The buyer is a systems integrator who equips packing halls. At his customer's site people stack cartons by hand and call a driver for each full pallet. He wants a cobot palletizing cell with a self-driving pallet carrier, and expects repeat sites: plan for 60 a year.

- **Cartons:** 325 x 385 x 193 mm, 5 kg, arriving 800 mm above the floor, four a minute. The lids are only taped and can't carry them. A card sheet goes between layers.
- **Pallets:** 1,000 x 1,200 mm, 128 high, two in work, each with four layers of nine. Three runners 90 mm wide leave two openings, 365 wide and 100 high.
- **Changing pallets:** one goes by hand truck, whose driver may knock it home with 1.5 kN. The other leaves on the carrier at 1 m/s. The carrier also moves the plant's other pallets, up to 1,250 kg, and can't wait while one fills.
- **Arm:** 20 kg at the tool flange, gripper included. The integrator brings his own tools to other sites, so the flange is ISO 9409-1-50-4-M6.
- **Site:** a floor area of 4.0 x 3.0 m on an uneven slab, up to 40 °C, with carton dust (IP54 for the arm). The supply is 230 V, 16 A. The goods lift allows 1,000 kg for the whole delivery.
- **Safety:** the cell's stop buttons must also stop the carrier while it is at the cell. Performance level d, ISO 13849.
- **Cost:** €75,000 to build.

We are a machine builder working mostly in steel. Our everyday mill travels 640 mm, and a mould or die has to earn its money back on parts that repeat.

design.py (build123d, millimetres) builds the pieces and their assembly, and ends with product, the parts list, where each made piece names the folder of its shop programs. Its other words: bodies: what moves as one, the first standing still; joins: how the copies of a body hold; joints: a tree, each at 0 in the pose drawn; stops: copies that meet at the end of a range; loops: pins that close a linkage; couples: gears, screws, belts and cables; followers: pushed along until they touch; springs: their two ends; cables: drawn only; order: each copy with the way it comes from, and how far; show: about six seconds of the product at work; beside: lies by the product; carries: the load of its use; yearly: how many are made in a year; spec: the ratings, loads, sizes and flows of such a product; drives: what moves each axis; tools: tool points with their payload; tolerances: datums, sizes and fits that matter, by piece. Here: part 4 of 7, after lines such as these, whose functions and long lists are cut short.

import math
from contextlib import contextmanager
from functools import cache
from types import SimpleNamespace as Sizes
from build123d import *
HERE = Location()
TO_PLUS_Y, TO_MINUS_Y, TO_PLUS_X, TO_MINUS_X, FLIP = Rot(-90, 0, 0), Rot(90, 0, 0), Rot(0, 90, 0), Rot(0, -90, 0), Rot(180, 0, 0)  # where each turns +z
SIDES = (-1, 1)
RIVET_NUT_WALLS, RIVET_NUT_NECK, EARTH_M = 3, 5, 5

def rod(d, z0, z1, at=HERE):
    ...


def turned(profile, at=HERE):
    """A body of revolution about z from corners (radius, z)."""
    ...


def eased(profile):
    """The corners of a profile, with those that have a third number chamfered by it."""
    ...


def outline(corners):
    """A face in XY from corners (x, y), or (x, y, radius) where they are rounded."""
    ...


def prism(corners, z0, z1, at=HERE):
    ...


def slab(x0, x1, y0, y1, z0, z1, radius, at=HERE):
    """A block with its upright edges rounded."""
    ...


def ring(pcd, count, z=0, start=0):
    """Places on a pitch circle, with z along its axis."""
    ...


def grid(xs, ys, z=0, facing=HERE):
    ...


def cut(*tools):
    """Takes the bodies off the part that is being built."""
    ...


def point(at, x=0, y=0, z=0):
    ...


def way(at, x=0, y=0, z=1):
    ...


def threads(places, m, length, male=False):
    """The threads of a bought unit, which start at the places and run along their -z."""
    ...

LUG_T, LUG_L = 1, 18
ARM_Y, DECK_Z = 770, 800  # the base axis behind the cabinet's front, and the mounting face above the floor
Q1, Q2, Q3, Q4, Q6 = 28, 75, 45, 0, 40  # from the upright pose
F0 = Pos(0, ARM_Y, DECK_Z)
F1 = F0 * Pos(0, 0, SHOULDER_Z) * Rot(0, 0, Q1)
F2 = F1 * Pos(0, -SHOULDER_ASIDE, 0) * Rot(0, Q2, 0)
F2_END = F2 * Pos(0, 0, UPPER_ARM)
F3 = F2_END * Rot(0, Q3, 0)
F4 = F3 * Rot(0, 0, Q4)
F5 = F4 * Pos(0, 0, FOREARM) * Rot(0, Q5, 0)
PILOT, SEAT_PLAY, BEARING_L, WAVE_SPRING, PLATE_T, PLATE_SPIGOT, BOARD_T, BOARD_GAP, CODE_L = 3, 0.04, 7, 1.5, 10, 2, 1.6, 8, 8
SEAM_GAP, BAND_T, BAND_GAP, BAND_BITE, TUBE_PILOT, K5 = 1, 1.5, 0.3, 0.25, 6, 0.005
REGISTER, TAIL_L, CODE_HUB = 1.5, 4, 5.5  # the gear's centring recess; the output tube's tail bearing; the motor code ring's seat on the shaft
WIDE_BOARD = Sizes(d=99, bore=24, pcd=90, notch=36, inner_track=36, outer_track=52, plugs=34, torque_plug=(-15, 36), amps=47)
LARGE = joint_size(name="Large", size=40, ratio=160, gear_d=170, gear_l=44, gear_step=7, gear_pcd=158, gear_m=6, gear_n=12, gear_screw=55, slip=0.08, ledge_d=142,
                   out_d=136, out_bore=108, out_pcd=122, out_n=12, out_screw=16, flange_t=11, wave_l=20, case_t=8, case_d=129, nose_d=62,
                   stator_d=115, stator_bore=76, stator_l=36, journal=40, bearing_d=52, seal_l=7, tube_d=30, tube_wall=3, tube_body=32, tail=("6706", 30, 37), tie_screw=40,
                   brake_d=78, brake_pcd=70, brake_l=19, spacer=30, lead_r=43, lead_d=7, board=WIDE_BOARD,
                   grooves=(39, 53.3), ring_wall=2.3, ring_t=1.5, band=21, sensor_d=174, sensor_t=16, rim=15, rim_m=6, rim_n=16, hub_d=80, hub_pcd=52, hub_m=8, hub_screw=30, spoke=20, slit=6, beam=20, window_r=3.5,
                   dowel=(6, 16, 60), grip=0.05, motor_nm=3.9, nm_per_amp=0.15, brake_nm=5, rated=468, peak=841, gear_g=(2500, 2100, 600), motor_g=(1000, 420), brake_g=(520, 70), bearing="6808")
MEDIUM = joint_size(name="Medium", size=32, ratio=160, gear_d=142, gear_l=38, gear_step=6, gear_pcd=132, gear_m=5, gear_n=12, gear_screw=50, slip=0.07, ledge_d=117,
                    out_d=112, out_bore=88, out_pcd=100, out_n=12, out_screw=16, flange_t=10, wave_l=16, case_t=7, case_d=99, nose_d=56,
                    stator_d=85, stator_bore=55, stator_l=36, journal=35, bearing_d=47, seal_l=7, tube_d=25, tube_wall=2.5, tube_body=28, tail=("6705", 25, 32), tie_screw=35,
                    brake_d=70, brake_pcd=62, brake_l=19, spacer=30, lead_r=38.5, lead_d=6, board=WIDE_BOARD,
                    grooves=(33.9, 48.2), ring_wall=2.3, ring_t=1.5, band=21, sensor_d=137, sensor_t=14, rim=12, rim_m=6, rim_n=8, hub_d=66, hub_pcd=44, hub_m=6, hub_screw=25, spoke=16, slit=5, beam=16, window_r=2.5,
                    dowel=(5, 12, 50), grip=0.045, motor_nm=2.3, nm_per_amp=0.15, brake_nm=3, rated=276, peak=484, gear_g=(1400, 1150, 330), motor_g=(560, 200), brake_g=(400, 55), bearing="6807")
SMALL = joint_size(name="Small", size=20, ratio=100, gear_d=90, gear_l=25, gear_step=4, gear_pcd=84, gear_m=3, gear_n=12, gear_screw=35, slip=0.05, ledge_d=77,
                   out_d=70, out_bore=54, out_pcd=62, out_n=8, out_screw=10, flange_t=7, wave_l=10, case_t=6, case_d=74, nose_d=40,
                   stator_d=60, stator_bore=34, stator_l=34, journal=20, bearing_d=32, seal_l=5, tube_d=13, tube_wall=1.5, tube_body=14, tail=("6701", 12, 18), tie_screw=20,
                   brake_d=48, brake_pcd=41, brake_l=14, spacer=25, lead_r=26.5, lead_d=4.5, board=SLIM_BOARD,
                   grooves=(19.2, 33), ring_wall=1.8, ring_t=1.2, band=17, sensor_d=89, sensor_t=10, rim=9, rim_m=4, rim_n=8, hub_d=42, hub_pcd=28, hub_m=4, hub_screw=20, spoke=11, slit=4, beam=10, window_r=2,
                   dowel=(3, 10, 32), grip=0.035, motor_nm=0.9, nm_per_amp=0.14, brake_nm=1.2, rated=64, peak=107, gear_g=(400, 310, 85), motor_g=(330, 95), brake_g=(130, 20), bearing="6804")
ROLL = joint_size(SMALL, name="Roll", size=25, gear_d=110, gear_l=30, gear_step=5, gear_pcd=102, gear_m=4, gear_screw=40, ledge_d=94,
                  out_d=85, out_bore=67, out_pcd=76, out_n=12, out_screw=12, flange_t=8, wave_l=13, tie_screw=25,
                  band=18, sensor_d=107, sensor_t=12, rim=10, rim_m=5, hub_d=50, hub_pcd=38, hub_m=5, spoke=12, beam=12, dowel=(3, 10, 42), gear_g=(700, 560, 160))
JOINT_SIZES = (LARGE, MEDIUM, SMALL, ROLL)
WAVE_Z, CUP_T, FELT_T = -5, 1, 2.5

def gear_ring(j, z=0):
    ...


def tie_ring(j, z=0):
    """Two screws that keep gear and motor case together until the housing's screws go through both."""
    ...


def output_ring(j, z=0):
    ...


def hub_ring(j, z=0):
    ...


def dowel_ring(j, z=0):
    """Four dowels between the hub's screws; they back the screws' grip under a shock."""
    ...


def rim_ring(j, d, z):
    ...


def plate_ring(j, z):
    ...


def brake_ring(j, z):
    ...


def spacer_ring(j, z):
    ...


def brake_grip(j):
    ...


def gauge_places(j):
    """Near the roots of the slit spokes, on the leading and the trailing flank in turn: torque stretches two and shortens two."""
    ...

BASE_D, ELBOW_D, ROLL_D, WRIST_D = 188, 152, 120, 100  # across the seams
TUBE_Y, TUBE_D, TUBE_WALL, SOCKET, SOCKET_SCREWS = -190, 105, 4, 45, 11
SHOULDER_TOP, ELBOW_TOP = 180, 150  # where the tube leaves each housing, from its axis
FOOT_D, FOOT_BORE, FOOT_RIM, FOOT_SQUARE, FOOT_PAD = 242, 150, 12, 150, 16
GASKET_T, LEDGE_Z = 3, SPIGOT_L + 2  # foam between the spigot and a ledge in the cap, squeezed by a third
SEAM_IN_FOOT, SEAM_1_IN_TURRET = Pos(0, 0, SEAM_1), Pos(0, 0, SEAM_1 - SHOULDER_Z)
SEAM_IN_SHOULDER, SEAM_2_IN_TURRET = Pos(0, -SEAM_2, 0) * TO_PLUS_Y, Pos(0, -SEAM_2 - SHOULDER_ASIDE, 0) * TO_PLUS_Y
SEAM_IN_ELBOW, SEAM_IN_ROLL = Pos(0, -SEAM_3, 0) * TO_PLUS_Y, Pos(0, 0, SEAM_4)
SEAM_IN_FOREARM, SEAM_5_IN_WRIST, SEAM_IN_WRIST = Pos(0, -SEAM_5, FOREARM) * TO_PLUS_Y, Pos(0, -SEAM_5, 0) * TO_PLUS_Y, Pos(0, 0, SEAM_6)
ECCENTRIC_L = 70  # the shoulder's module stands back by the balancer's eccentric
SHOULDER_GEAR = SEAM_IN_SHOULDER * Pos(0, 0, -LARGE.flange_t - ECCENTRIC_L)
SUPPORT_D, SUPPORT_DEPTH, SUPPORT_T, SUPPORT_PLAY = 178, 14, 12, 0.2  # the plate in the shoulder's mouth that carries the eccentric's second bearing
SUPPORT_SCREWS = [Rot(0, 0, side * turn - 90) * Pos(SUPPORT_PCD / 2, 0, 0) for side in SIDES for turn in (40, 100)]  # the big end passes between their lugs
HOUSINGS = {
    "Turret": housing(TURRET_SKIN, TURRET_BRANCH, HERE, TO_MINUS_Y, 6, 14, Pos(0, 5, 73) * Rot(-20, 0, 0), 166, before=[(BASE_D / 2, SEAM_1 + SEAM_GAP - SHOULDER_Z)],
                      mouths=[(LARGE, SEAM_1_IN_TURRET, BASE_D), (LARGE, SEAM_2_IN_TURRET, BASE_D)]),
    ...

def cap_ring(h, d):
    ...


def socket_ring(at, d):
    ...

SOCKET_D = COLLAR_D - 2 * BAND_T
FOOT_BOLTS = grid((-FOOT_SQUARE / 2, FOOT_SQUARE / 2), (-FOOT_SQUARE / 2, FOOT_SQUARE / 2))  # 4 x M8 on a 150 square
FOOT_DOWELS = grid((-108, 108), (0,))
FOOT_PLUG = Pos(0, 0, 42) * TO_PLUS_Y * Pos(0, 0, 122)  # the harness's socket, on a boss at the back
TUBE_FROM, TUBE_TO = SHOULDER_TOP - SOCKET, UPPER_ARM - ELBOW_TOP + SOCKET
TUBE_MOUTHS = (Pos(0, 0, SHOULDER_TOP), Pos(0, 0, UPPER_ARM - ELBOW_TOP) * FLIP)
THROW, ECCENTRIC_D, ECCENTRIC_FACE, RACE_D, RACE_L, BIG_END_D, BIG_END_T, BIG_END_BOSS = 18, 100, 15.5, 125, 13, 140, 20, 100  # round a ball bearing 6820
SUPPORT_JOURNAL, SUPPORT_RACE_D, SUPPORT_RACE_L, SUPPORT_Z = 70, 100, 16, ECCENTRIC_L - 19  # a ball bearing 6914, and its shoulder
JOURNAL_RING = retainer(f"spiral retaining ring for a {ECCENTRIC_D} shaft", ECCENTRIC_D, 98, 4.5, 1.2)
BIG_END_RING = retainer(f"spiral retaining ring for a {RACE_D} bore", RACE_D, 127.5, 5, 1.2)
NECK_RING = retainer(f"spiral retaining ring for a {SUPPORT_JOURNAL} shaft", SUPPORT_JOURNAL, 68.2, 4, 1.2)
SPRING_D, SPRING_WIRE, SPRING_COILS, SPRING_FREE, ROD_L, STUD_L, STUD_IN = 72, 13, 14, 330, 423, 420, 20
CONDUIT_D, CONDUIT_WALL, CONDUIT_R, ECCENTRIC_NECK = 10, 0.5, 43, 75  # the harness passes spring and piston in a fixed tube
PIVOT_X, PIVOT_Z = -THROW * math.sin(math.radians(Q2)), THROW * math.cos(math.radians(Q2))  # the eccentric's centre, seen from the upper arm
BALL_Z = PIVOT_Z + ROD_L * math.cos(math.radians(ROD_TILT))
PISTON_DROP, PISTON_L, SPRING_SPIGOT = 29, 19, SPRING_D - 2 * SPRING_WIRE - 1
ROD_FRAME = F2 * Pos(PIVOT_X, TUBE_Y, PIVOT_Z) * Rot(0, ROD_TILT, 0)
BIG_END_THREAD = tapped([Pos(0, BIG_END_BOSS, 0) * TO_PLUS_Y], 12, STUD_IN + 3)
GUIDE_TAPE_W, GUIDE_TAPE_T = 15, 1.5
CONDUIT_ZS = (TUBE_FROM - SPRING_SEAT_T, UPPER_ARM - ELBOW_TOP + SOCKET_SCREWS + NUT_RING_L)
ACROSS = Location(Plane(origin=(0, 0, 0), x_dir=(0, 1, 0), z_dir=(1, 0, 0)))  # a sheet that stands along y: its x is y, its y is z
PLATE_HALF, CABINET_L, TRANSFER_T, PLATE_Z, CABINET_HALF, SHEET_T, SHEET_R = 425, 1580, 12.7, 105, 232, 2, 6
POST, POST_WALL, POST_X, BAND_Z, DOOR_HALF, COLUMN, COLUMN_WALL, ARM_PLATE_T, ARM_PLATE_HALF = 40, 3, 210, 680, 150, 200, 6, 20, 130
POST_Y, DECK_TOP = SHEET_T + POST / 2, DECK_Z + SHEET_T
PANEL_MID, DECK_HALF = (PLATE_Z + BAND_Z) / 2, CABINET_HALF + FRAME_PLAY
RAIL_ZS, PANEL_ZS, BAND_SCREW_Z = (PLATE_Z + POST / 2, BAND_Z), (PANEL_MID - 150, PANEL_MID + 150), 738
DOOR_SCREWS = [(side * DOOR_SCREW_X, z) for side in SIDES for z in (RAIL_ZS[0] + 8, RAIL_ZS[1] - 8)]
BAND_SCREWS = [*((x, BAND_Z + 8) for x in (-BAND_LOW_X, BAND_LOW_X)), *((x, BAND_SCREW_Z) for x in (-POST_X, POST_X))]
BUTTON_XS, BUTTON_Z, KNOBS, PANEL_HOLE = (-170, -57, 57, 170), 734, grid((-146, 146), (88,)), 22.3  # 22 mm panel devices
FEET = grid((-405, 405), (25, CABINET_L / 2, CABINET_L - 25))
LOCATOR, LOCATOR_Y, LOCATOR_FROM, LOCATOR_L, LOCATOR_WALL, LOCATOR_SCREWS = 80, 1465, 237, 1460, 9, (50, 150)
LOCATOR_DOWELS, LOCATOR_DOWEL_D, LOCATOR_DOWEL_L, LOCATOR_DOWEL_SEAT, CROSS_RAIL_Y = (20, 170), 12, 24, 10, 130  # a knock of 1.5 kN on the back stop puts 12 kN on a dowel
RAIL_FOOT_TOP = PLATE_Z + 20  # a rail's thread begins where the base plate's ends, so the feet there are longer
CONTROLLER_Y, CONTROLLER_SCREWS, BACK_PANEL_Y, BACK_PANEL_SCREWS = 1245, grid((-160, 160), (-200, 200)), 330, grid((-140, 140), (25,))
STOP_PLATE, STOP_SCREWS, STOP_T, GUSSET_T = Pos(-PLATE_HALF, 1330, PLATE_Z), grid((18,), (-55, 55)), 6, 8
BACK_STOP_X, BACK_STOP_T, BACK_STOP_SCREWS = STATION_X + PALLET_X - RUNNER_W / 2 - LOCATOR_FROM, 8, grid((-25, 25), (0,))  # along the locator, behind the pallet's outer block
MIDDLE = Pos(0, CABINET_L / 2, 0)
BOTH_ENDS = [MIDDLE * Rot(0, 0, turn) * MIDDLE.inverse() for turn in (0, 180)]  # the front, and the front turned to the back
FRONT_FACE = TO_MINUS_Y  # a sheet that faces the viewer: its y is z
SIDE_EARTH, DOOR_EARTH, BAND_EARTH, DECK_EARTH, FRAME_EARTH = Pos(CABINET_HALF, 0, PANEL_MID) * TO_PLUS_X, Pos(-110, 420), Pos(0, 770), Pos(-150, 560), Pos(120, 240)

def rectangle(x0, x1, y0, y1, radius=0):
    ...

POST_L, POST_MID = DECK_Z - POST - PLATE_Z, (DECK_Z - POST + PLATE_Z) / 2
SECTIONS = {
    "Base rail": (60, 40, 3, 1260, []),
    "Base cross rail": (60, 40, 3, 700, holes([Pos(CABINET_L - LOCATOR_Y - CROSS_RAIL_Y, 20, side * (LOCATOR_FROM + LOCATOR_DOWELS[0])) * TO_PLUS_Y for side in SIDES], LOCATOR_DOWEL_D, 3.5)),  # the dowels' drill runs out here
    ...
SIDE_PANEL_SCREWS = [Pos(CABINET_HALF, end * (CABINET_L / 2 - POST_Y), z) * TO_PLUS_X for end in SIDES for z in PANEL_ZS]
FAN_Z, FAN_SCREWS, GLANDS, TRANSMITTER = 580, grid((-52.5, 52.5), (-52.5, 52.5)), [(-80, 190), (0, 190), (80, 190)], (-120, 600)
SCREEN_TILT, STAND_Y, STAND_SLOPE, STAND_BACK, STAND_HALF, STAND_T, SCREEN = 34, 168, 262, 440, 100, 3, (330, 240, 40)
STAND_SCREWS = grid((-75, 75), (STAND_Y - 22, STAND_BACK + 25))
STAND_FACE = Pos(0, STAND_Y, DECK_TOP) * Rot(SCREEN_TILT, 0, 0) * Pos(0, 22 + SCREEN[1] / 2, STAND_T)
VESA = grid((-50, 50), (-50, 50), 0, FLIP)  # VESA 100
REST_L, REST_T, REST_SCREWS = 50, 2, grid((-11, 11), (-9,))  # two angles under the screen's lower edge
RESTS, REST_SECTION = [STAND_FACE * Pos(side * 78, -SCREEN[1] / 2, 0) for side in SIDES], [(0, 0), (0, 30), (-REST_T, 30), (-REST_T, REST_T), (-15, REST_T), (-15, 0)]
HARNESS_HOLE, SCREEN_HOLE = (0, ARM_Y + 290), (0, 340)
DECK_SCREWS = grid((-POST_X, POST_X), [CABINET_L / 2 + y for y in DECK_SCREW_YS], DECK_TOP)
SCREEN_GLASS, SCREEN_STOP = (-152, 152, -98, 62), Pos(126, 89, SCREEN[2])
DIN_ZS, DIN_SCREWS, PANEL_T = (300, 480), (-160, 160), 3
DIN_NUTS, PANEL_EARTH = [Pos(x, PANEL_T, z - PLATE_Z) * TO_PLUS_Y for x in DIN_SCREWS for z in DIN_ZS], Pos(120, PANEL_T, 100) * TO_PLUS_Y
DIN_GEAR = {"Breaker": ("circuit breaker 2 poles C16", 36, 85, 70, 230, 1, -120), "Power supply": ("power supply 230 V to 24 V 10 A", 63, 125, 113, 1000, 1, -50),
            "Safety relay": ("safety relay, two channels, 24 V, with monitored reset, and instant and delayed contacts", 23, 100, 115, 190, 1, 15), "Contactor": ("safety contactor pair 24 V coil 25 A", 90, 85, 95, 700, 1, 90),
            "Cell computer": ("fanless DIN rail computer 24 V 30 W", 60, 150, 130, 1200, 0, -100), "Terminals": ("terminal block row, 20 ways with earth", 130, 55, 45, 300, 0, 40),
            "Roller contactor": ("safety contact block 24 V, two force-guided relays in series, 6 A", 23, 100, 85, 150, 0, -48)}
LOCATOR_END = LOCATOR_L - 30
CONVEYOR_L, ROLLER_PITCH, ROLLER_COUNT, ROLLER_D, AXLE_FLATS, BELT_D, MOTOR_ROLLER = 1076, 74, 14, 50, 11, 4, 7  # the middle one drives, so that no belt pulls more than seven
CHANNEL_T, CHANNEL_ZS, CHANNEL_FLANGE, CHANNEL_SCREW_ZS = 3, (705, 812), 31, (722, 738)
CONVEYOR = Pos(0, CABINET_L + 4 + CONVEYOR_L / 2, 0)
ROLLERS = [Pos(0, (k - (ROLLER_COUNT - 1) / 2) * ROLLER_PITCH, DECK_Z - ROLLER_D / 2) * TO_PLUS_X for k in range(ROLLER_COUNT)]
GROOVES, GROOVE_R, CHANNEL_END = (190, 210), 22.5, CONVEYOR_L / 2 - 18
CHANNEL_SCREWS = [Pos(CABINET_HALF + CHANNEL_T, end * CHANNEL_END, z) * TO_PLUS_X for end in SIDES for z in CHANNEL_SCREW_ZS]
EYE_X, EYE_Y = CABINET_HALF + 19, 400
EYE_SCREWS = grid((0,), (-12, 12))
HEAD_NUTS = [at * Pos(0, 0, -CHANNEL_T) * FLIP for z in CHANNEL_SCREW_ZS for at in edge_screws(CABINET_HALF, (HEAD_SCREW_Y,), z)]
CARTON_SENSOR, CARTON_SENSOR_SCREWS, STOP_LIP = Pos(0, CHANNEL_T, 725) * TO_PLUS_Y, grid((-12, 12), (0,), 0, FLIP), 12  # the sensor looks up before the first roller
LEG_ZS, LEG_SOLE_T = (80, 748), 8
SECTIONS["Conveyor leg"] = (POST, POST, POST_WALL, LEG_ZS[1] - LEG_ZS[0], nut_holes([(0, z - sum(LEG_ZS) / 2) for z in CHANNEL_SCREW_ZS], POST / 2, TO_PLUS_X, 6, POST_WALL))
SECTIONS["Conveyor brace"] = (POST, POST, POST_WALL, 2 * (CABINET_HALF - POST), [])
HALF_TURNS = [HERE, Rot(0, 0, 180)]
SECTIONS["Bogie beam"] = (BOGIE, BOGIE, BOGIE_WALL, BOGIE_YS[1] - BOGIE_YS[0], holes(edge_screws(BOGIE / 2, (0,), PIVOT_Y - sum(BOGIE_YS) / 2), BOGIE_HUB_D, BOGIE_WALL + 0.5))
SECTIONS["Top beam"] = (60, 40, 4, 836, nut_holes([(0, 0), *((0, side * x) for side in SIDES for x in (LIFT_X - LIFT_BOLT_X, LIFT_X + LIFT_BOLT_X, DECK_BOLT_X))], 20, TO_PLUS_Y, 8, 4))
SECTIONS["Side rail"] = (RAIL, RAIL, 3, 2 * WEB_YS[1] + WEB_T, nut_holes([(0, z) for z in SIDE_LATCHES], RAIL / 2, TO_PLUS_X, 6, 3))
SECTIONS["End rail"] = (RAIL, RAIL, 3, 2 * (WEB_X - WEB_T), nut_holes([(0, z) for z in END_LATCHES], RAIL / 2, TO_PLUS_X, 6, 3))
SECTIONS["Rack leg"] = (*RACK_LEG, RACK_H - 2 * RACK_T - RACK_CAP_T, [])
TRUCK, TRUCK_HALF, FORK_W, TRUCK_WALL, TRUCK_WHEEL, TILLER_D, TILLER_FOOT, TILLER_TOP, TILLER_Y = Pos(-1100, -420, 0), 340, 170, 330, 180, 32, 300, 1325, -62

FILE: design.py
@cache
def make_truck_frame():
    x, y = TRUCK_HALF, TRUCK_WALL
    gable = lambda w, top, low, at: outline([(-w, low), (w, low), (w, low + 50), (50, top), (-50, top), (-w, low + 50)]).outer_wire().moved(Pos(0, at, 0) * FRONT_FACE)
    with BuildPart() as part:
        add(Solid.make_loft([gable(x, 397, 35, y + 30), gable(x, 397, 35, y - 70)]))
        cut(Solid.make_loft([gable(x - 14, 375, 20, y + 15), gable(x - 14, 375, 20, y - 71)]))
        for side in SIDES:
            add(slab(*sorted((side * (x - FORK_W), side * x)), y + 20, y + 1180, 35, 85, 30))
            add(rod(80, side * (x - 130), side * (x - 40), Pos(0, y + 1050, 40) * TO_PLUS_X))
            add(prism([(y - 60, 35), (y - 60, 85), (y - 225, 150), (y - 225, 110)], side * (x - 14), side * x, ACROSS))
            add(Solid.make_loft([outline(rectangle(v - 20, v + 20, z - 14, z + 14)).outer_wire().moved(Pos(side * u, 0, 0) * ACROSS) for u, v, z in ((60, 20, 205), (x - 7, y - 150, 100))]))
        add(prism([(0, 350), (y - 60, 350), (y - 60, 397), (0, 385)], -45, 45, ACROSS))
        add(turned([(0, 75), (14, 75), (14, 186), (88, 186), (88, 212), (48, 225), (40, 310), (22, 320), (22, 360), (0, 360)]))
        add(rod(25, -95, 95, Pos(0, 0, TRUCK_WHEEL / 2) * TO_PLUS_X))
        add(rod(44, 205, TILLER_FOOT, Pos(0, TILLER_Y, 0)))
    return part.part


@cache
def make_truck_tiller():
    with BuildPart() as part:
        with BuildLine(Plane.XZ) as loop:
            FilletPolyline((8, TILLER_TOP - 310), (300, TILLER_TOP), (-300, TILLER_TOP), (-8, TILLER_TOP - 310), radius=72)
        with BuildSketch(Plane(loop.line @ 0, z_dir=loop.line % 0)):
            Circle(13)
        sweep(path=loop.line)
        add(rod(TILLER_D, TILLER_FOOT, TILLER_TOP - 270))
        add(rod(20, TILLER_TOP - 280, TILLER_TOP))
    return part.part


@cache
def make_truck_wheel():
    with BuildPart() as part:
        add(turned(eased([(12.55, -30), (60, -24), (66, -30), (TRUCK_WHEEL / 2, -30, 5), (TRUCK_WHEEL / 2, 30, 5), (66, 30), (60, 24), (12.55, 30)])))
    return part.part
# ================================================================ where the copies go, and in which order
PIECES, PLACES, BODIES, JOINS, ORDER = {}, {}, {"frame": []}, [], []
JOINTS, COUPLES, DRIVES, LOOPS, SPRINGS, STOPS, FOLLOWERS, CABLES = [], [], [], [], [], [], [], []
STEPS, OPEN_NUT_HOLES, EARTH_LUGS = [ORDER], [], {}
BLUE, SILVER, GREY, CHARCOAL, BLACK = "#2f5675 paint", "#b4b6b8 paint", "#9a9da2 paint", "#4b4d50 paint", "#26282b paint"


def made(name, material, finish, folder=None, **more):
    PIECES[name] = {"folder": folder or name.lower().replace(" ", "_"), "material": material, "finish": finish, **more}
    return name


def bought(name, sold_as, **more):
    PIECES[name] = {"bought": sold_as, **more}
    return name


def place(piece, at, body):
    PLACES.setdefault(piece, []).append(at)
    BODIES.setdefault(body, []).append(copy := f"{piece}-{len(PLACES[piece])}")
    return copy


def step(copies, towards=None, travel=0, **how):
    STEPS[-1].append({"put": list(copies), **({"from": towards, "travel": travel} if towards else {}), **how})


def put(piece, at, body, towards=None, travel=0, **how):
    step([copy := place(piece, at, body)], towards, travel, **how)
    return copy


def put_all(piece, places, body, towards, travel):
    step(copies := [place(piece, at, body) for at in places], towards, travel)
    return copies


def put_unit(parts, at, towards, travel):
    """The fixed and the moving parts of a bought unit: (piece, body) each."""
    step(copies := [place(piece, at, body) for piece, body in parts], towards, travel)
    return copies


def put_along(piece, places, body, travel):
    """Each copy comes in along its own z, and those that point one way come in one step."""
    rows, copies = {}, [place(piece, at, body) for at in places]
    for copy, at in zip(copies, places):
        rows.setdefault(tuple(round(v, 4) + 0 for v in way(at)), []).append(copy)
    for towards, row in rows.items():
        step(row, list(towards), travel)
    return copies


def screws(standard, m, length, places, body, at=HERE, sunk_by=2):
    """Those of arm, clamp and carrier go in with medium thread locker."""
    name = bought(f"{dict(ISO4762='Cap', ISO7380='Button', ISO10642='Countersunk')[standard]} screw M{m}x{length}", f"{standard} M{m}x{length}")
    return put_along(name, [at * spot for spot in places], body, length + sunk_by)


@contextmanager
def aside(name, towards=None, travel=0, **how):
    """What is put within is built on the bench, and then goes in as one."""
    STEPS.append([])
    yield
    ORDER.append({"group": name, "steps": STEPS.pop()})
    step(["@" + name], towards, travel, **how)


def join(kind, *pairs):
    JOINS.extend([a, b, kind] for a, b in pairs)


def joint(name, kind, on, moves, at, axis=(0, 0, 1), **more):
    JOINTS.append({"name": name, "type": kind, "on": on, "moves": moves, "at": point(at), "axis": way(at, *axis), **more})


def via(body, at, *points):
    """A stretch of a cable's way: (x, y, z), or (x, y, z, heading) where its direction is given."""
    return [(body, Vector(point(at, *p[:3])), Vector(way(at, *p[3])) if len(p) > 3 else None) for p in points]


def backwards(stretch):
    return [(body, p, heading and -heading) for body, p, heading in reversed(stretch)]


def headed(stretches):
    stops = [stop for stretch in stretches for stop in stretch]
    chords = [(b[1] - a[1]).normalized() for a, b in zip(stops, stops[1:])]
    return [(body, p, given or (before + after).normalized()) for (body, p, given), before, after in zip(stops, [chords[0], *chords], [*chords, chords[-1]])]


def cable(d, *stretches, finish="black rubber"):
    CABLES.append({"d": d, "finish": finish, "through": [[body, point(Pos(p)), [round(v, 4) for v in heading]] for body, p, heading in headed(stretches)]})


UP, DOWN, FRONT, BACK, LEFT, RIGHT = [0, 0, 1], [0, 0, -1], [0, -1, 0], [0, 1, 0], [-1, 0, 0], [1, 0, 0]


def steel(name, finish=GREY, **more):
    return made(name, "mild steel S235", finish, **more)


def sheet(name, finish=GREY):
    return made(name, "steel DC01", finish)


def welded(piece, at, body, to, towards, travel=30):
    copy = put(piece, at, body, towards, travel)
    join("weld", *((copy, other) for other in to))
    if piece in SECTIONS:
        OPEN_NUT_HOLES.extend((copy, at * hole.at, round(hole.d - RIVET_NUT_WALLS)) for hole in SECTIONS[piece][-1] if hole.sink)
    return copy


def set_rivet_nuts():
    """Into the hollow sections that have been welded and coated."""
    for m in sorted({size for *_, size in OPEN_NUT_HOLES}):
        hosts, places = zip(*((host, at) for host, at, size in OPEN_NUT_HOLES if size == m))
        nut = bought(f"Rivet nut M{m}", f"knurled rivet nut M{m} with flush head", material="steel", finish="zinc steel", threads=threads([Pos(0, 0, -RIVET_NUT_NECK)], m, m + 6 - RIVET_NUT_NECK))
        join("crimp", *zip(put_along(nut, places, "frame", m + 8), hosts))
    OPEN_NUT_HOLES.clear()


def clinch_nuts(m, places, panel):
    nut = bought("Clinch nut" + f" M{m}" * (m != 5), f"CLINCH M{m}")
    join("press", *((copy, panel) for copy in put_along(nut, places, "frame", 5)))


def retain(name, clip, at, face, side, body):
    """Opened or closed with pliers, a retaining ring springs into its groove beside a face."""
    piece = bought(name, f"{clip.sold_as}, {clip.t:g} thick", material="spring steel", finish="blackened steel", flexible=True)
    return put(piece, at * Pos(0, 0, face - clip.t * (side < 0)), body, in_place="opened")


def grommets(name, d, places, body, hosts, travel):
    piece = bought(name, f"cable grommet for a {d} hole", material="rubber EPDM", finish="black rubber")
    join("press", *zip(put_along(piece, places, body, travel), hosts))


def earthed(panel, at, t=SHEET_T):
    """A pressed-in stud, on a patch that is masked from the coat, with its lug and nut; at lies on the panel's outer face."""
    inward = at * FLIP
    join("press", (put(bought("Earth stud", f"STUD M{EARTH_M}x12"), inward, "frame", way(at), 15), panel))
    EARTH_LUGS[panel] = inward * Pos(0, 0, t)
    put(EARTH_LUG, EARTH_LUGS[panel], "frame", way(inward), 15)
    put(bought("Lock nut M5", "ISO7040 M5"), inward * Pos(0, 0, t + LUG_T), "frame", way(inward), 15)


def in_panel(piece, at, body, t, under=()):
    """A 22 mm device, what lies under its head (piece, thickness), and its nut behind a panel t thick."""
    for ring_piece, _ in under:
        put(ring_piece, at, body, way(at), 5)
    put(piece, at * Pos(0, 0, sum(h for _, h in under)), body, way(at), 36)
    put(PANEL_NUT, at * Pos(0, 0, -t - 6), body, way(at, z=-1), 30)


def panel_piece(name, sold_as, finish, grams, length=32):
    return bought(name, sold_as, finish=finish, material="PA6", grams=grams, threads=threads([HERE], 22, length, male=True))

def stand_on(places, z, foot=None):
    """Levelling feet with their lock nuts, under threads whose mouths are at z."""
    put_all(bought("Lock nut M16", "ISO4032 M16"), [at * Pos(0, 0, z - 14.8) for at in places], "frame", DOWN, 20)
    put_all(foot or LEVELLING_FOOT, places, "frame", DOWN, 70)


PANEL_NUT = bought("Panel nut", "ring nut M22 x 1.5", material="PA6", finish="black plastic", threads=threads([Pos(0, 0, 6)], 22, 6))
STOP_BUTTON = panel_piece("Stop button", "emergency stop button 22 mm, two NC contacts, 24 V", "#d8362a plastic", 55)
STOP_LABEL = [(bought("Stop label", "yellow backing disc for an emergency stop, 46 x 22", material="ABS", finish="#f2c20f plastic"), 1)]
GLAND = panel_piece("Cable gland", "cable gland M22 x 1.5, with an insert to suit its cables", "dark grey plastic", 14, 10)
EARTH_LUG = bought("Earth lug", "crimped ring lug M5 for 2.5 mm2, serrated", material="copper", finish="zinc steel")
LEVELLING_FOOT = bought("Levelling foot", "levelling foot M16 x 95, sole 46", material="steel", finish="zinc steel", threads=threads([Pos(0, 0, PLATE_Z + 10)], 16, PLATE_Z - 12, male=True))
RAIL_FOOT = bought("Rail foot", "levelling foot M16 x 105, sole 46", material="steel", finish="zinc steel", threads=threads([Pos(0, 0, RAIL_FOOT_TOP)], 16, RAIL_FOOT_TOP - 22, male=True))

# ---------------------------------------------------------------- pedestal: the welded frame
UNDER_PLATE = PLATE_Z - TRANSFER_T
TRANSFER_PLATE = put(steel("Transfer plate"), Pos(0, 0, PLATE_Z), "frame")
for end in BOTH_ENDS:
    welded(steel("Base rail"), end * Pos(320, CABINET_L / 2, UNDER_PLATE - 20) * TO_PLUS_Y, "frame", [TRANSFER_PLATE], DOWN, 50)
    welded(steel("Base cross rail"), end * Pos(0, CROSS_RAIL_Y, UNDER_PLATE - 20) * ACROSS, "frame", [TRANSFER_PLATE], DOWN, 50)
column = welded(steel("Column"), Pos(0, ARM_Y, (DECK_Z - ARM_PLATE_T + PLATE_Z) / 2), "frame", [TRANSFER_PLATE], UP)
for at in ring(COLUMN, 4, PLATE_Z):
    welded(steel("Gusset"), Pos(0, ARM_Y, 0) * at * Pos(0, -GUSSET_T / 2, 0) * FRONT_FACE, "frame", [TRANSFER_PLATE, column], way(at, 1, 0, 0))
ARM_PLATE = welded(steel("Arm plate"), F0, "frame", [column], UP)
posts = [[welded(steel("Post"), end * Pos(side * POST_X, POST_Y, POST_MID), "frame", [TRANSFER_PLATE], UP) for side in SIDES] for end in BOTH_ENDS]
for k, end in enumerate(BOTH_ENDS):
    for z, facing in zip(RAIL_ZS, (TO_MINUS_X, TO_PLUS_X)):
        welded(steel("Cabinet cross rail"), end * Pos(0, POST_Y, z) * facing, "frame", posts[k], way(end, 0, -1, 0), 50)
    welded(steel("Top rail"), end * Pos(POST_X, CABINET_L / 2, DECK_Z - POST / 2) * TO_PLUS_Y, "frame", [posts[k][1], posts[1 - k][0]], UP)
set_rivet_nuts()
stand_on(FEET, UNDER_PLATE)

# Electrics
CONTROLLER = Pos(0, CONTROLLER_Y, PLATE_Z)
put(bought("Controller", "robot controller with separate 230 V inlets for logic and drives, output 48 V with electronic fuse (40 A, 60 A for 3 s), safety inputs, 16 in and 16 out", finish="dark grey paint", grams=13000), CONTROLLER, "frame", UP, 720)
screws("ISO4762", 6, 12, CONTROLLER_SCREWS, "frame", CONTROLLER * Pos(0, 0, 3))
BACK_PANEL = Pos(0, BACK_PANEL_Y, PLATE_Z)
with aside("back panel", UP, 720):
    panel = put(made("Back panel", "galvanised steel DX51D", "zinc steel"), BACK_PANEL, "frame")
    clinch_nuts(5, [BACK_PANEL * at for at in DIN_NUTS], panel)
    earthed(panel, BACK_PANEL * PANEL_EARTH, PANEL_T)
EARTH_LUGS[TRANSFER_PLATE] = Pos(0, 0, PLATE_Z) * FRAME_EARTH
put(EARTH_LUG, EARTH_LUGS[TRANSFER_PLATE], "frame", UP, 5)
screws("ISO4762", EARTH_M, 12, [Pos(0, 0, LUG_T)], "frame", EARTH_LUGS[TRANSFER_PLATE])
screws("ISO4762", 6, 12, BACK_PANEL_SCREWS, "frame", BACK_PANEL * Pos(0, 0, PANEL_T))
for k, z in enumerate(DIN_ZS):
    at = Pos(0, BACK_PANEL_Y, z) * FRONT_FACE
    with aside(f"rail {k + 1}", FRONT, 350):
        rail = put(bought("DIN rail", "top hat rail 35 x 7.5 x 350", material="steel", finish="zinc steel"), at, "frame")
        for name, (sold_as, *_, grams, row, x) in DIN_GEAR.items():
            if row == k:
                join("snap", (put(bought(name, sold_as, material="PA6", finish="light grey plastic", grams=grams), at * Pos(x, 0, 0), "frame", FRONT, 10), rail))
    screws("ISO7380", 5, 8, grid(DIN_SCREWS, (0,), 1), "frame", at)

# Panels and console
for k, end in enumerate(BOTH_ENDS):
    with aside(f"side panel {k + 1}", way(end, 1, 0, 0), 90):
        earthed(put(sheet("Side panel"), MIDDLE * Pos(0, 0, PANEL_MID) * Rot(0, 180 * k, 0) * Pos(0, 0, -PANEL_MID), "frame"), end * MIDDLE * SIDE_EARTH)
    screws("ISO7380", 6, 16, SIDE_PANEL_SCREWS, "frame", end * MIDDLE)
with aside("deck", UP, 140):
    deck = put(sheet("Deck", CHARCOAL), HERE, "frame")
    top = Pos(0, 0, DECK_TOP)
    clinch_nuts(5, [Pos(0, 0, DECK_Z) * at * FLIP for at in STAND_SCREWS], deck)
    earthed(deck, top * DECK_EARTH)
    bezel = [(made("Knob bezel", "aluminium 6061-T6", "aluminium"), 3)]
    in_panel(panel_piece("Main switch", "main switch 22 mm with round, lockable knob, 2 poles, 230 V 25 A", "black plastic", 120), top * KNOBS[0], "frame", SHEET_T, bezel)
    in_panel(panel_piece("Knob", "selector switch 22 mm with round knob, 24 V", "black plastic", 60), top * KNOBS[1], "frame", SHEET_T, bezel)
    for at in (HARNESS_HOLE, SCREEN_HOLE):
        in_panel(GLAND, top * Pos(*at), "frame", SHEET_T)
screws("ISO7380", 6, 16, DECK_SCREWS, "frame")
with aside("console", UP, 40):
    stand = put(sheet("Screen stand", CHARCOAL), HERE, "frame")
    grommets("Screen grommet", 30, [STAND_FACE * Pos(0, 0, -STAND_T) * FLIP], "frame", [stand], 8)
    clinch_nuts(4, [at * spot * Pos(0, 0, -STAND_T) * FLIP for at in RESTS for spot in REST_SCREWS], stand)
    for at in RESTS:
        put(made("Screen rest", "aluminium 6063-T6", "aluminium"), at, "frame", way(at), 10)
        screws("ISO7380", 4, 8, REST_SCREWS, "frame", at * Pos(0, 0, REST_T))
    screen = put(bought("Screen", "touch panel 13 inch, 24 V 20 W, with a seat for a stop button", finish="#6a6c70 plastic", grams=2300, threads=threads(VESA, 4, 9) + threads([SCREEN_STOP], 22, 34)),
                 STAND_FACE, "frame", way(STAND_FACE), 10)
    join("glue", (put(bought("Screen glass", "touch glass 13 inch", material="glass", finish="white plastic"), STAND_FACE, "frame", way(STAND_FACE), 5), screen))  # it comes bonded to the screen
    put(STOP_LABEL[0][0], STAND_FACE * SCREEN_STOP, "frame", way(STAND_FACE), 5)
    put(STOP_BUTTON, STAND_FACE * SCREEN_STOP * Pos(0, 0, 1), "frame", way(STAND_FACE), 36)
    screws("ISO4762", 4, 10, VESA, "frame", STAND_FACE * Pos(0, 0, -STAND_T))
screws("ISO7380", 5, 8, STAND_SCREWS, "frame", Pos(0, 0, DECK_TOP + STAND_T))
REAR_FACE = BOTH_ENDS[1] * FRONT_FACE
with aside("button band", FRONT, 45):
    earthed(put(sheet("Button band"), FRONT_FACE, "frame"), FRONT_FACE * BAND_EARTH)
    in_panel(STOP_BUTTON, FRONT_FACE * Pos(BUTTON_XS[0], BUTTON_Z), "frame", SHEET_T, STOP_LABEL)
    for x, (use, colour) in zip(BUTTON_XS[1:], (("Start", "#8fd44a"), ("Reset", "#3f9be0"), ("Pause", "#f2c20f"))):
        in_panel(panel_piece(f"{use} button", f"lit push button 22 mm, 24 V, {use.lower()}", f"{colour} plastic", 40), FRONT_FACE * Pos(x, BUTTON_Z), "frame", SHEET_T)
screws("ISO7380", 6, 16, [Pos(*at) for at in BAND_SCREWS], "frame", FRONT_FACE)
with aside("front door", FRONT, 20):
    earthed(put(sheet("Front door"), FRONT_FACE, "frame"), FRONT_FACE * DOOR_EARTH)
with aside("rear door", BACK, 40):
    earthed(put(sheet("Rear door"), REAR_FACE, "frame"), REAR_FACE * DOOR_EARTH)
    FAN = REAR_FACE * Pos(0, FAN_Z, -SHEET_T)
    put(bought("Fan", "fan 120 x 25, 24 V 4 W", finish="black plastic", grams=170, threads=threads(FAN_SCREWS, 4, 25)), FAN, "frame", FRONT, 10)
    screws("ISO7380", 4, 12, FAN_SCREWS, "frame", FAN * Pos(0, 0, SHEET_T))
    for at in GLANDS:
        in_panel(GLAND, REAR_FACE * Pos(*at), "frame", SHEET_T)
    in_panel(panel_piece("Stop transmitter", "safe radio stop transmitter 22 mm, PL d, two channels, 24 V 2 W", "black plastic", 70), REAR_FACE * Pos(*TRANSMITTER), "frame", SHEET_T)
for front in (FRONT_FACE, REAR_FACE):
    screws("ISO7380", 6, 16, [Pos(*at) for at in DOOR_SCREWS], "frame", front)
with aside("rear band", BACK, 20):
    earthed(put(sheet("Rear band"), REAR_FACE, "frame"), REAR_FACE * BAND_EARTH)
screws("ISO7380", 6, 16, [Pos(*at) for at in BAND_SCREWS[:2]], "frame", REAR_FACE)

# Pallet locators
LOCATORS = [Pos(0, LOCATOR_Y, PLATE_Z + LOCATOR / 2) * turn * Pos(LOCATOR_FROM, 0, 0) for turn in HALF_TURNS]
for side, at in zip(("right", "left"), LOCATORS):
    dowel = bought(f"Dowel {LOCATOR_DOWEL_D}x{LOCATOR_DOWEL_L}", f"ISO2338 {LOCATOR_DOWEL_D}x{LOCATOR_DOWEL_L}")
    join("press", *((copy, TRANSFER_PLATE) for copy in put_all(dowel, [at * Pos(x, 0, -LOCATOR / 2 - LOCATOR_DOWEL_SEAT) for x in LOCATOR_DOWELS], "frame", UP, LOCATOR_DOWEL_L)))
    with aside(f"{side} locator", UP, 20):
        locator = put(made("Pallet locator", "aluminium 6063-T6", "aluminium"), at, "frame")
        if side == "left":  # on the right the rack has the stops
            under = at * Pos(BACK_STOP_X, 0, -LOCATOR / 2)
            put(steel("Back stop", "#6f7480 paint"), under, "frame", DOWN, 10)
            screws("ISO4762", 8, 16, [spot * Pos(0, 0, -BACK_STOP_T) * FLIP for spot in BACK_STOP_SCREWS], "frame", under)
    screws("ISO4762", 8, 20, grid(LOCATOR_SCREWS, (0,), LOCATOR_WALL - LOCATOR / 2), "frame", at)
    grommets("Large grommet", 16, [at * Pos(LOCATOR_SCREWS[0], 0, LOCATOR / 2)], "frame", [locator], 18)
    post = at * Pos(LOCATOR_END, 0, LOCATOR / 2)
    put(bought("Pallet sensor", "laser distance sensor on a post, with swivel head, range 1.5 m, 24 V, PNP", finish="dark grey plastic", grams=220, threads=threads([HERE], 12, 22, male=True)), post, "frame", UP, 25)
    put(bought("Nut M12", "ISO4032 M12"), post * Pos(0, 0, -LOCATOR_WALL) * FLIP, "frame", path=[[0, 0, -15], [45 * v for v in way(at, 1, 0, 0)]])
    stand_on([at * Pos(LOCATOR_END - 60, 0, -PLATE_Z - LOCATOR / 2)], PLATE_Z, RAIL_FOOT)
put(steel("Pallet stop", "#6f7480 paint"), STOP_PLATE * Pos(0, 0, STOP_T), "frame", UP, 10)
screws("ISO4762", 6, 16, STOP_SCREWS, "frame", STOP_PLATE * Pos(0, 0, STOP_T))

# ---------------------------------------------------------------- roller pick section
HEAD = Pos(0, CABINET_L, 0)
with aside("end stop", BACK, 10):
    clinch_nuts(6, [HEAD * at for at in HEAD_NUTS], put(steel("End stop"), HEAD, "frame"))
    put(bought("Carton sensor", "diffuse photo sensor 24 V, PNP", finish="dark grey plastic", grams=30, threads=threads(CARTON_SENSOR_SCREWS, 3, 8)), HEAD * CARTON_SENSOR, "frame", BACK, 5)
    screws("ISO10642", 3, 10, CARTON_SENSOR_SCREWS, "frame", HEAD * CARTON_SENSOR * Pos(0, 0, 0.3 - CHANNEL_T))
screws("ISO7380", 6, 16, grid((-POST_X, POST_X), (BAND_SCREW_Z,), -CHANNEL_T, FLIP), "frame", HEAD * FRONT_FACE)
LEGS = [CONVEYOR * Pos(0, CHANNEL_END, 0) * turn * Pos(CABINET_HALF - POST / 2, 0, 0) for turn in HALF_TURNS]
EYES, ROLLER_TUBES, CONVEYOR_SIDES = [CONVEYOR * Pos(side * EYE_X, EYE_Y, CHANNEL_ZS[1]) for side in SIDES], [], []
with aside("pick section", UP, 130):
    with aside("trestle"):
        brace = put(steel("Conveyor brace"), CONVEYOR * Pos(0, CHANNEL_END, 300) * TO_PLUS_X, "frame")
        for at in LEGS:
            leg = welded(steel("Conveyor leg"), at * Pos(0, 0, sum(LEG_ZS) / 2), "frame", [brace], way(at, 1, 0, 0))
            welded(steel("Leg sole"), at * Pos(0, 0, LEG_ZS[0]), "frame", [leg], DOWN)
    set_rivet_nuts()
    stand_on(LEGS, LEG_ZS[0] - LEG_SOLE_T)
    CONVEYOR_SIDES.append(put(steel("Conveyor side"), CONVEYOR * HALF_TURNS[1], "frame", LEFT, 20))
    screws("ISO7380", 6, 16, CHANNEL_SCREWS[:2], "frame", CONVEYOR * HALF_TURNS[1])
    for k, at in enumerate(ROLLERS):  # their hexagon axles are sprung, so that one can be changed alone; drawn in one piece
        kind, sold_as, grams = ("Motor roller", "motor roller 50 x 458, 24 V 40 W, 0.4 m/s", 1300) if k + 1 == MOTOR_ROLLER else ("Roller", "conveyor roller 50 x 458 with two grooves", 850)
        pair = put_unit([(bought(f"{kind} axle", sold_as, material="steel", grams=480), "frame"), (bought(kind, sold_as, finish="zinc steel", grams=grams), f"roller {k + 1}")], CONVEYOR * at, RIGHT, 30)
        ROLLER_TUBES.append(pair[1])
        joint(f"roller {k + 1}", "hinge", "frame", f"roller {k + 1}", CONVEYOR * at)
        if k + 1 == MOTOR_ROLLER:
            DRIVES.append({"joint": f"roller {MOTOR_ROLLER}", "by": pair, "rated": 1.6, "peak": 5, "speed": 920})
    for k in (*range(MOTOR_ROLLER - 2, -1, -1), *range(MOTOR_ROLLER - 1, ROLLER_COUNT - 1)):
        belt = put(bought("Round belt", "endless round belt PU 4 x 265", material="TPU", finish="#d9822b rubber"), CONVEYOR * ROLLERS[k] * Pos(0, 0, GROOVES[k % 2]), "frame", in_place="wound")
        follower, driver = (k, k + 1) if k + 1 < MOTOR_ROLLER else (k + 1, k)
        COUPLES.append({"follows": f"roller {follower + 1}", "drive": f"roller {driver + 1}", "between": [ROLLER_TUBES[follower], ROLLER_TUBES[driver]], "belt": belt})
    CONVEYOR_SIDES.append(put("Conveyor side", CONVEYOR, "frame", RIGHT, 20))
    screws("ISO7380", 6, 16, CHANNEL_SCREWS[2:], "frame", CONVEYOR)
    for at, side in zip(EYES, CONVEYOR_SIDES):
        clinch_nuts(4, [at * spot * Pos(0, 0, -CHANNEL_T) * FLIP for spot in EYE_SCREWS], side)
screws("ISO7380", 6, 10, CHANNEL_SCREWS[:2], "frame", CONVEYOR)
screws("ISO7380", 6, 10, CHANNEL_SCREWS[2:], "frame", CONVEYOR * HALF_TURNS[1])
for at in EYES:
    put(bought("Photo eye", "through-beam photo sensor 24 V", finish="dark grey plastic", grams=25), at, "frame", UP, 10)
    screws("ISO7380", 4, 8, EYE_SCREWS, "frame", at * Pos(0, 0, 3))

# ---------------------------------------------------------------- arm
for j in JOINT_SIZES:
    n, gear = j.name, f"strain wave reducer size {j.size}, {j.ratio}:1, hollow, with crossed roller bearing"
    motor, brake = f"frameless servo motor {j.stator_d} x {j.stator_l}, 48 V {j.motor_nm} Nm, {j.nm_per_amp} Nm/A", f"spring-applied brake 48 V {j.brake_nm} Nm"
    bearing = f"ball bearing {j.bearing}-2RS {j.journal}x{j.bearing_d}x{BEARING_L}, clearance C3"  # both rings of the front one are pressed
    bought(f"{n} flexspline", gear, material="steel", grams=j.gear_g[0])
    bought(f"{n} circular spline", gear, material="steel", grams=j.gear_g[1], threads=threads(output_ring(j), j.gear_m, 2.6 * j.gear_m))
    bought(f"{n} wave generator", gear, material="steel", grams=j.gear_g[2])
    made(f"{n} motor case", "aluminium 6061-T6", "aluminium")
    made(f"{n} rotor shaft", "alloy steel 42CrMo4", "steel")
    made(f"{n} output flange", "aluminium 7075-T6", "aluminium")
    made(f"{n} output tube", "aluminium 6061-T6", "aluminium")
    made(f"{n} torque sensor", "aluminium 7075-T6", "aluminium")
    if j.core is not j:
        continue
    bought(f"{n} stator", motor, finish="copper", grams=j.motor_g[0])
    bought(f"{n} rotor", motor, finish="blackened steel", grams=j.motor_g[1])
    bought(f"{n} brake", brake, finish="zinc steel", grams=j.brake_g[0])
    bought(f"{n} brake disc", brake, finish="blackened steel", grams=j.brake_g[1])
    for race in ("outer", "inner"):
        bought(f"{n} bearing {race} ring", bearing, material="steel")
        bought(f"{n} tail {race} ring", f"thin ball bearing {j.tail_bearing}-ZZ {j.tail_d}x{j.tail_seat}x{TAIL_L}", material="steel")
    bought(f"{n} shaft seal", f"radial shaft seal {j.journal}x{j.bearing_d}x{j.seal_l} NBR", material="rubber NBR", finish="black rubber")
    bought(f"{n} wave spring", f"wave spring washer for bearing {j.bearing}", material="spring steel", flexible=True)
    bought(f"{n} motor code ring", f"magnetic code ring on a hub, track {j.board.outer_track}, bore {j.journal - 3}", material="aluminium", finish="blackened steel")
    bought(f"{n} output code ring", f"magnetic code ring, track {j.board.inner_track}, bore {j.tail_d}", material="aluminium", finish="blackened steel")
    made(f"{n} end plate", "aluminium 6061-T6", "aluminium")
    made(f"{n} felt washer", "felt", "white felt")
    bought(f"{n} harness bush", f"cable grommet for a {j.tube_d} hole", material="rubber EPDM", finish="black rubber")
for n in ("Wide", "Slim"):
    made(f"{n} reader board", "FR4", "green plastic")
    made(f"{n} drive board", "FR4", "green plastic")
made("Amplifier board", "FR4", "green plastic")
bought("Strain gauge", "foil strain gauge 1000 ohm for aluminium, 3 mm grid, with two leads", finish="#c98a2b plastic", grams=0.1)
for length in (BOARD_GAP, SMALL.spacer, LARGE.spacer):
    bought(f"Spacer M3x{length}", f"hexagon spacer M3 x {length}, male and female", material="brass", finish="brass",
           threads=threads([HERE], 3, 6, male=True) + threads([Pos(0, 0, length)], 3, 6))
for n in HOUSINGS:
    made(n if n == "Forearm" else f"{n} housing", "aluminium A356", BLUE)
    made(f"{n} cap", "PA12", BLUE)
    made(f"{n} gasket", "foam", "black foam")
for n in ("Base", "Collar", "Elbow", "Roll", "Wrist"):
    made(f"{n} band", "rubber EPDM", "#2f5675 rubber")
made("Light ring", "silicone", "white rubber")


def module(axis, j, fixed, output, on, moves, towards, travel):
    """One joint's drive, built on the bench. fixed, output: the gear's face, as the housing and as the turning link hold it."""
    n, core, spins, front, rear = j.name, j.core.name, f"{axis} rotor", way(fixed), way(fixed, z=-1)
    wide, shared = "Wide" if j.board is WIDE_BOARD else "Slim", Pos(0, 0, j.case_z - j.core.case_z)
    rings = [(f"{core} bearing outer ring", on), (f"{core} bearing inner ring", spins)]
    with aside(f"{axis} module", towards, travel):
        case = put(f"{n} motor case", fixed, on)
        first = put_unit(rings, fixed * Pos(0, 0, j.front_z), rear, 60)
        retain(f"{core} bore ring", j.bore_ring, fixed, j.front_z, -1, on)
        stator = put(f"{core} stator", fixed * shared, on, rear, 50)
        with aside(f"{axis} rotor", rear, 130):
            shaft = put(f"{n} rotor shaft", fixed, spins)
            magnets = put(f"{core} rotor", fixed * shared, spins, rear, 90)
            second = put_unit(rings, fixed * Pos(0, 0, j.rear_z - BEARING_L), rear, 50)
        retain(f"{core} shaft ring", j.shaft_ring, fixed, j.front_z + BEARING_L, 1, spins)
        put(f"{core} wave spring", fixed * Pos(0, 0, j.rear_z - BEARING_L - WAVE_SPRING), on, rear, 40)
        put(f"{core} end plate", fixed * shared, on, rear, 45)
        screws("ISO4762", 3, 16, plate_ring(j, j.brake_z), on, fixed)
        seal = put(f"{core} shaft seal", fixed * Pos(0, 0, j.nose_z - j.seal_l), on, front, 45)
        gear = [place(f"{n} flexspline", fixed, on), place(f"{n} circular spline", output, moves), place(f"{n} wave generator", fixed, spins)]
        step(gear, front, j.gear_l + 5)  # onto the spigot, with flange sealant to keep the grease in
        screws("ISO4762", 3, j.tie_screw, tie_ring(j, -j.gear_step - j.tie_sunk), on, fixed, sunk_by=10)
        _, disc = put_unit([(f"{core} brake", on), (f"{core} brake disc", spins)], fixed * shared, rear, 30)
        screws("ISO4762", 3, brake_grip(j) + 5 + (j.core is SMALL), brake_ring(j, j.brake_z - brake_grip(j)), on, fixed)
        with aside(f"{axis} output", front, 150):
            flange = put(f"{n} output flange", output, moves)
            tube = put(f"{n} output tube", output, moves, rear, 30)
            felt = put(f"{core} felt washer", output * Pos(0, 0, -PILOT - FELT_T), moves, rear, 150)
        screws("ISO4762", j.gear_m, j.out_screw, output_ring(j, j.flange_t - j.gear_m - 0.5), moves, output)
        with aside(f"{axis} tail", rear, 16):
            outer = put(f"{core} motor code ring", fixed * shared, spins)
            tail = put_unit([(f"{core} tail outer ring", spins), (f"{core} tail inner ring", moves)], fixed * Pos(0, 0, j.code_z - TAIL_L), rear, 10)
        inner = put(f"{core} output code ring", output * shared, moves, rear, 8)
        put_all(f"Spacer M3x{j.spacer}", [fixed * at for at in spacer_ring(j, j.brake_z)], on, rear, 8)
        put(f"{wide} reader board", fixed * Pos(0, 0, j.reader_z - BOARD_T), on, rear, 10)
        put_all(f"Spacer M3x{BOARD_GAP}", [fixed * at for at in spacer_ring(j, j.reader_z - BOARD_T)], on, rear, 8)
        put(f"{wide} drive board", fixed * Pos(0, 0, j.drive_z) * FLIP, on, rear, 10)
        screws("ISO4762", 3, 6, spacer_ring(j, j.drive_z - BOARD_T), on, fixed)
    join("glue", (stator, case), (magnets, shaft), (tube, flange), (felt, flange), (outer, shaft), (tail[1], tube), (inner, tube))
    join("press", (first[0], case), (first[1], shaft), (second[1], shaft), (seal, case), (gear[2], shaft), (disc, shaft), (tail[0], outer))
    joint(spins, "hinge", on, spins, fixed)
    turns_housing = axis == "shoulder"
    COUPLES.append({"follows": spins, "drive": axis, "ratio": -j.ratio if turns_housing else j.ratio, "between": [gear[2], gear[0 if turns_housing else 1]], "unit": True})
    return [stator, magnets], flange


def hub_dowels(j, face, moves, host):
    dowel = bought(f"Dowel {j.dowel_d}x{j.dowel_l}", f"ISO2338 {j.dowel_d}x{j.dowel_l}")
    join("press", *((copy, host) for copy in put_all(dowel, [face * at for at in dowel_ring(j, -j.dowel_l / 2)], moves, way(face), j.dowel_l)))


def sensor(axis, j, seam, moves, length, hub):
    at = seam * Pos(0, 0, SEAM_GAP)
    hub_dowels(j, at, moves, hub)
    with aside(f"{axis} sensor", way(seam), j.sensor_t + 10):
        wheel = put(f"{j.name} torque sensor", at, moves)
        gauges = put_all("Strain gauge", [at * spot for spot in gauge_places(j)], moves, way(seam), j.rim_l)  # bonded, cured, wired, and calibrated with the board on a torque bench
        board = put("Amplifier board", at * amplifier_place(j), moves, way(seam), 5)
        bush = put(f"{j.core.name} harness bush", at * Pos(0, 0, j.sensor_t), moves, way(seam), j.sensor_t)
    join("glue", (board, wheel), *((gauge, wheel) for gauge in gauges))
    join("press", (bush, wheel))
    screws("ISO4762", j.hub_m, length, hub_ring(j, j.sensor_t), moves, at, j.rim_l)
    return wheel


def amplifier_place(j):
    return Rot(0, 0, 45) * Pos(j.hub_pcd / 2 + j.hub_m + 8, 0, j.sensor_t) * Rot(0, 0, 90)


def close_seam(j, seam, d, band, moves, length, link):
    """The radial screws that hold a link on its sensor, and the band over them."""
    screws("ISO10642", j.rim_m, length, rim_ring(j, d - 2 * BAND_T - 0.6, SEAM_GAP + j.rim_z), moves, seam)
    join("press", (put(band, seam, moves, in_place="opened"), link))


def close_cap(name, frame, body):
    h = HOUSINGS[name]
    with aside(f"{name.lower()} cap", way(frame * h.cap), 75):
        copy = put(f"{name} cap", frame, body)
        join("glue", (put(f"{name} gasket", frame * h.cap * Pos(0, 0, LEDGE_Z - GASKET_T), body, way(frame * h.cap, z=-1), 15), copy))
    screws("ISO7380", 3, 6, cap_ring(h, h.spigot + 3.6), body, frame)
    return copy


def arm_axis(axis, j, fixed, output, on, moves, turns, at_photo, speed):
    """A joint whose module goes into its housing from the seam's side. fixed, output: the seam, as the two links hold it."""
    back = Pos(0, 0, -j.flange_t)
    motor, flange = module(axis, j, fixed * back, output * back, on, moves, way(fixed), 175)
    screws("ISO4762", j.gear_m, j.gear_screw, gear_ring(j, -j.gear_step), on, fixed * back, sunk_by=40)
    driven(axis, j, fixed, on, moves, motor, turns, at_photo, speed)
    return sensor(axis, j, output, moves, j.hub_screw, flange)


def driven(axis, j, at, on, moves, motor, turns, at_photo, speed):
    JOINTS.insert(sum(not k["name"].endswith("rotor") for k in JOINTS), {"name": axis, "type": "hinge", "on": on, "moves": moves, "at": point(at), "axis": way(at), "range": [-turns - at_photo, turns - at_photo]})
    DRIVES.append({"joint": axis, "by": motor, "rated": j.rated, "peak": j.peak, "speed": speed, "brake": True})

GEAR_1, GEAR_2, GEAR_3, GEAR_4, GEAR_5, GEAR_6 = (F0 * SEAM_IN_FOOT * Pos(0, 0, -LARGE.flange_t), F2 * SHOULDER_GEAR, F2_END * SEAM_IN_ELBOW * Pos(0, 0, -MEDIUM.flange_t),
                                                  F3 * SEAM_IN_ROLL * Pos(0, 0, -ROLL.flange_t), *(seam * Pos(0, 0, -SMALL.flange_t) for seam in (F4 * SEAM_IN_FOREARM, F5 * SEAM_IN_WRIST)))

# Base, built on the bench: the socket's leads are plugged into the drive board through the foot's open underside
foot_pins = bought("Dowel 6x16", "ISO2338 6x16"), bought("Diamond pin", "diamond dowel pin 6 x 16, hardened and ground, shank p6, lands 1 wide", material="steel")
foot_dowels = [put(pin, F0 * at * Pos(0, 0, -8), "frame", UP, 12) for pin, at in zip(foot_pins, FOOT_DOWELS)]
join("press", *((dowel, ARM_PLATE) for dowel in foot_dowels))
with aside("base", UP, 30):
    put(made("Foot", "aluminium A356", SILVER), F0, "frame")
    put(bought("Foot socket", "keyed hybrid socket M23, 48 V 60 A on doubled contacts, and fieldbus", finish="zinc steel", grams=70), F0 * FOOT_PLUG, "frame", BACK, 20)
    screws("ISO4762", 3, 10, grid((-12.5, 12.5), (-12.5, 12.5), 3), "frame", F0 * FOOT_PLUG)
    arm_axis("base", LARGE, F0 * SEAM_IN_FOOT, F1 * SEAM_1_IN_TURRET, "frame", "turret", 360, Q1, 100)
screws("ISO4762", 8, 30, [at * Pos(0, 0, FOOT_PAD) for at in FOOT_BOLTS], "frame", F0)
turret = put("Turret housing", F1, "turret", UP, 40)
close_seam(LARGE, F1 * SEAM_1_IN_TURRET, BASE_D, "Base band", "turret", 20, turret)

# Shoulder, built on the bench with its module, the balancer's eccentric and its sensor
seam, inward = F1 * SEAM_2_IN_TURRET, way(F2, 0, 1, 0)
outward = [-v for v in inward]
output = seam * Pos(0, 0, -LARGE.flange_t - ECCENTRIC_L)
big_bearing, support_bearing = f"ball bearing 6820-2RS {ECCENTRIC_D}x{RACE_D}x{RACE_L}", f"ball bearing 6914-2RS {SUPPORT_JOURNAL}x{SUPPORT_RACE_D}x{SUPPORT_RACE_L}"
hub, crank_pin, mouth = output * Pos(0, 0, LARGE.sensor_z), ROD_FRAME * TO_PLUS_Y * Rot(0, 0, 180), F2 * SEAM_IN_SHOULDER
SHOULDER_FUSE = GEAR_2 * Rot(0, 0, 180) * Pos(58, 0, LARGE.brake_z) * FLIP
with aside("shoulder", outward, 45):
    shoulder = put("Shoulder housing", F2, "upper arm")
    motor, flange = module("shoulder", LARGE, GEAR_2, output, "upper arm", "turret", outward, 130)
    screws("ISO4762", 6, LARGE.gear_screw, [at * FLIP for at in gear_ring(LARGE, LARGE.case_z)], "upper arm", GEAR_2)
    fuse = put(bought("Shoulder fuse", "keyed in-line plug with blade fuse, 58 V 25 A", material="PA6", finish="black plastic", grams=12), SHOULDER_FUSE, "upper arm", outward, 60)
    join("glue", (fuse, f"Large end plate-{len(PLACES['Large end plate'])}"))
    hub_dowels(LARGE, hub, "turret", flange)
    centred = [round(a - b, 3) for a, b in zip(point(ROD_FRAME, -PIVOT_X, 0, -20), point(ROD_FRAME))]
    with aside("eccentric", path=[[9 * v for v in inward], centred, [80 * v for v in inward]]):  # each inner ring is pressed home on the bench, by its own face
        eccentric = put(made("Eccentric", "aluminium 7075-T6", "aluminium"), hub, "turret")
        races = put_unit([(bought("Eccentric outer ring", big_bearing, material="steel"), "balancer rod"), (bought("Eccentric inner ring", big_bearing, material="steel"), "turret")], crank_pin, outward, 20)
        retain("Journal ring", JOURNAL_RING, crank_pin, -RACE_L / 2, -1, "turret")
        put(made("Big end", "steel C45", "blackened steel", threads=threads([BIG_END_THREAD[0].at], 12, STUD_IN + 3)), crank_pin, "balancer rod", outward, 25)
        retain("Big end ring", BIG_END_RING, crank_pin, RACE_L / 2, 1, "balancer rod")
        support = put_unit([(bought("Support outer ring", support_bearing, material="steel"), "upper arm"), (bought("Support inner ring", support_bearing, material="steel"), "turret")],
                           hub * Pos(0, 0, SUPPORT_Z), inward, 30)
        retain("Neck ring", NECK_RING, hub, SUPPORT_Z + SUPPORT_RACE_L, 1, "turret")
    join("glue", (put(made("Support plate", "aluminium 6061-T6", "aluminium"), mouth, "upper arm", inward, 30), shoulder))
    screws("ISO4762", 5, 16, SUPPORT_SCREWS, "upper arm", mouth * Pos(0, 0, SUPPORT_T - SUPPORT_DEPTH - 5.5), sunk_by=6)
    sensor("shoulder", LARGE, seam, "turret", LARGE.hub_screw + ECCENTRIC_L, eccentric)
join("press", (races[1], eccentric), (support[1], eccentric))
close_seam(LARGE, seam, BASE_D, "Base band", "turret", 20, turret)
driven("shoulder", LARGE, F2 * SEAM_IN_SHOULDER, "turret", "upper arm", motor, 125, Q2, 80)
close_cap("Turret", F1, "turret")
close_cap("Shoulder", F2, "upper arm")


def close_socket(mouth, casting):
    """Retaining compound takes the play out of the socket; the screws clamp it, and a band covers them."""
    join("glue", (upper_tube, casting))
    screws("ISO10642", 5, 16, socket_ring(mouth, SOCKET_D - 0.6), "upper arm", tube_axis)
    join("press", (put("Collar band", tube_axis * mouth * FLIP * Pos(0, 0, -SEAM_GAP), "upper arm", in_place="opened"), casting))  # stretched on like the seams' bands


# Balancer and upper arm tube. The conduit goes in first, with the spring seat, and clocks nut rings and piston while they are free of load.
# The piston runs in grease, and the nut, drawn down the rod with the arm upright, preloads the spring.
along, tube_axis, ball, over_conduit = way(F2), F2 * Pos(0, TUBE_Y, 0), ROD_FRAME * Pos(0, 0, ROD_L), CONDUIT_ZS[1] - CONDUIT_ZS[0]
with aside("spring seat", along, 70):
    spring_seat = put(made("Spring seat", "steel C45", "blackened steel"), tube_axis * Pos(0, 0, TUBE_FROM), "upper arm")
    conduit = put(made("Conduit", "stainless steel 304", "steel"), tube_axis * Pos(0, -CONDUIT_R, 0), "upper arm", along, 20)
spring = put(made("Balancer spring", "spring steel", "blackened steel"), tube_axis * Pos(0, 0, TUBE_FROM), "upper arm", along, over_conduit)
with aside("upper arm tube", along, over_conduit):
    upper_tube = put(made("Upper arm tube", "aluminium 6061-T6", "aluminium"), tube_axis, "upper arm")
    put(made("Nut ring", "aluminium 7075-T6", "aluminium"), tube_axis * Pos(0, 0, SHOULDER_TOP - SOCKET_SCREWS), "upper arm", way(F2, z=-1), SOCKET)
close_socket(TUBE_MOUTHS[0], shoulder)
spherical = "spherical plain thrust bearing GE 12 AX, 12x35x13"
with aside("piston", along, 360):
    piston = put(made("Piston", "steel C45", "blackened steel"), tube_axis * Pos(0, 0, BALL_Z - PISTON_DROP), "piston")
    tape = put(bought("Guide tape", f"PTFE-bronze guide tape {GUIDE_TAPE_W} x {GUIDE_TAPE_T}, etched for bonding", grams=20, finish="#6b5a3c plastic"),
               tube_axis * Pos(0, 0, BALL_Z - PISTON_DROP), "piston", way(F2, z=-1), 30)
    seat = place(bought("Ball seat", spherical, material="steel"), tube_axis * Pos(0, 0, BALL_Z), "piston")
    step([seat, place(bought("Ball", spherical, material="steel"), ball, "balancer rod")], along, 15)
join("press", (seat, piston))
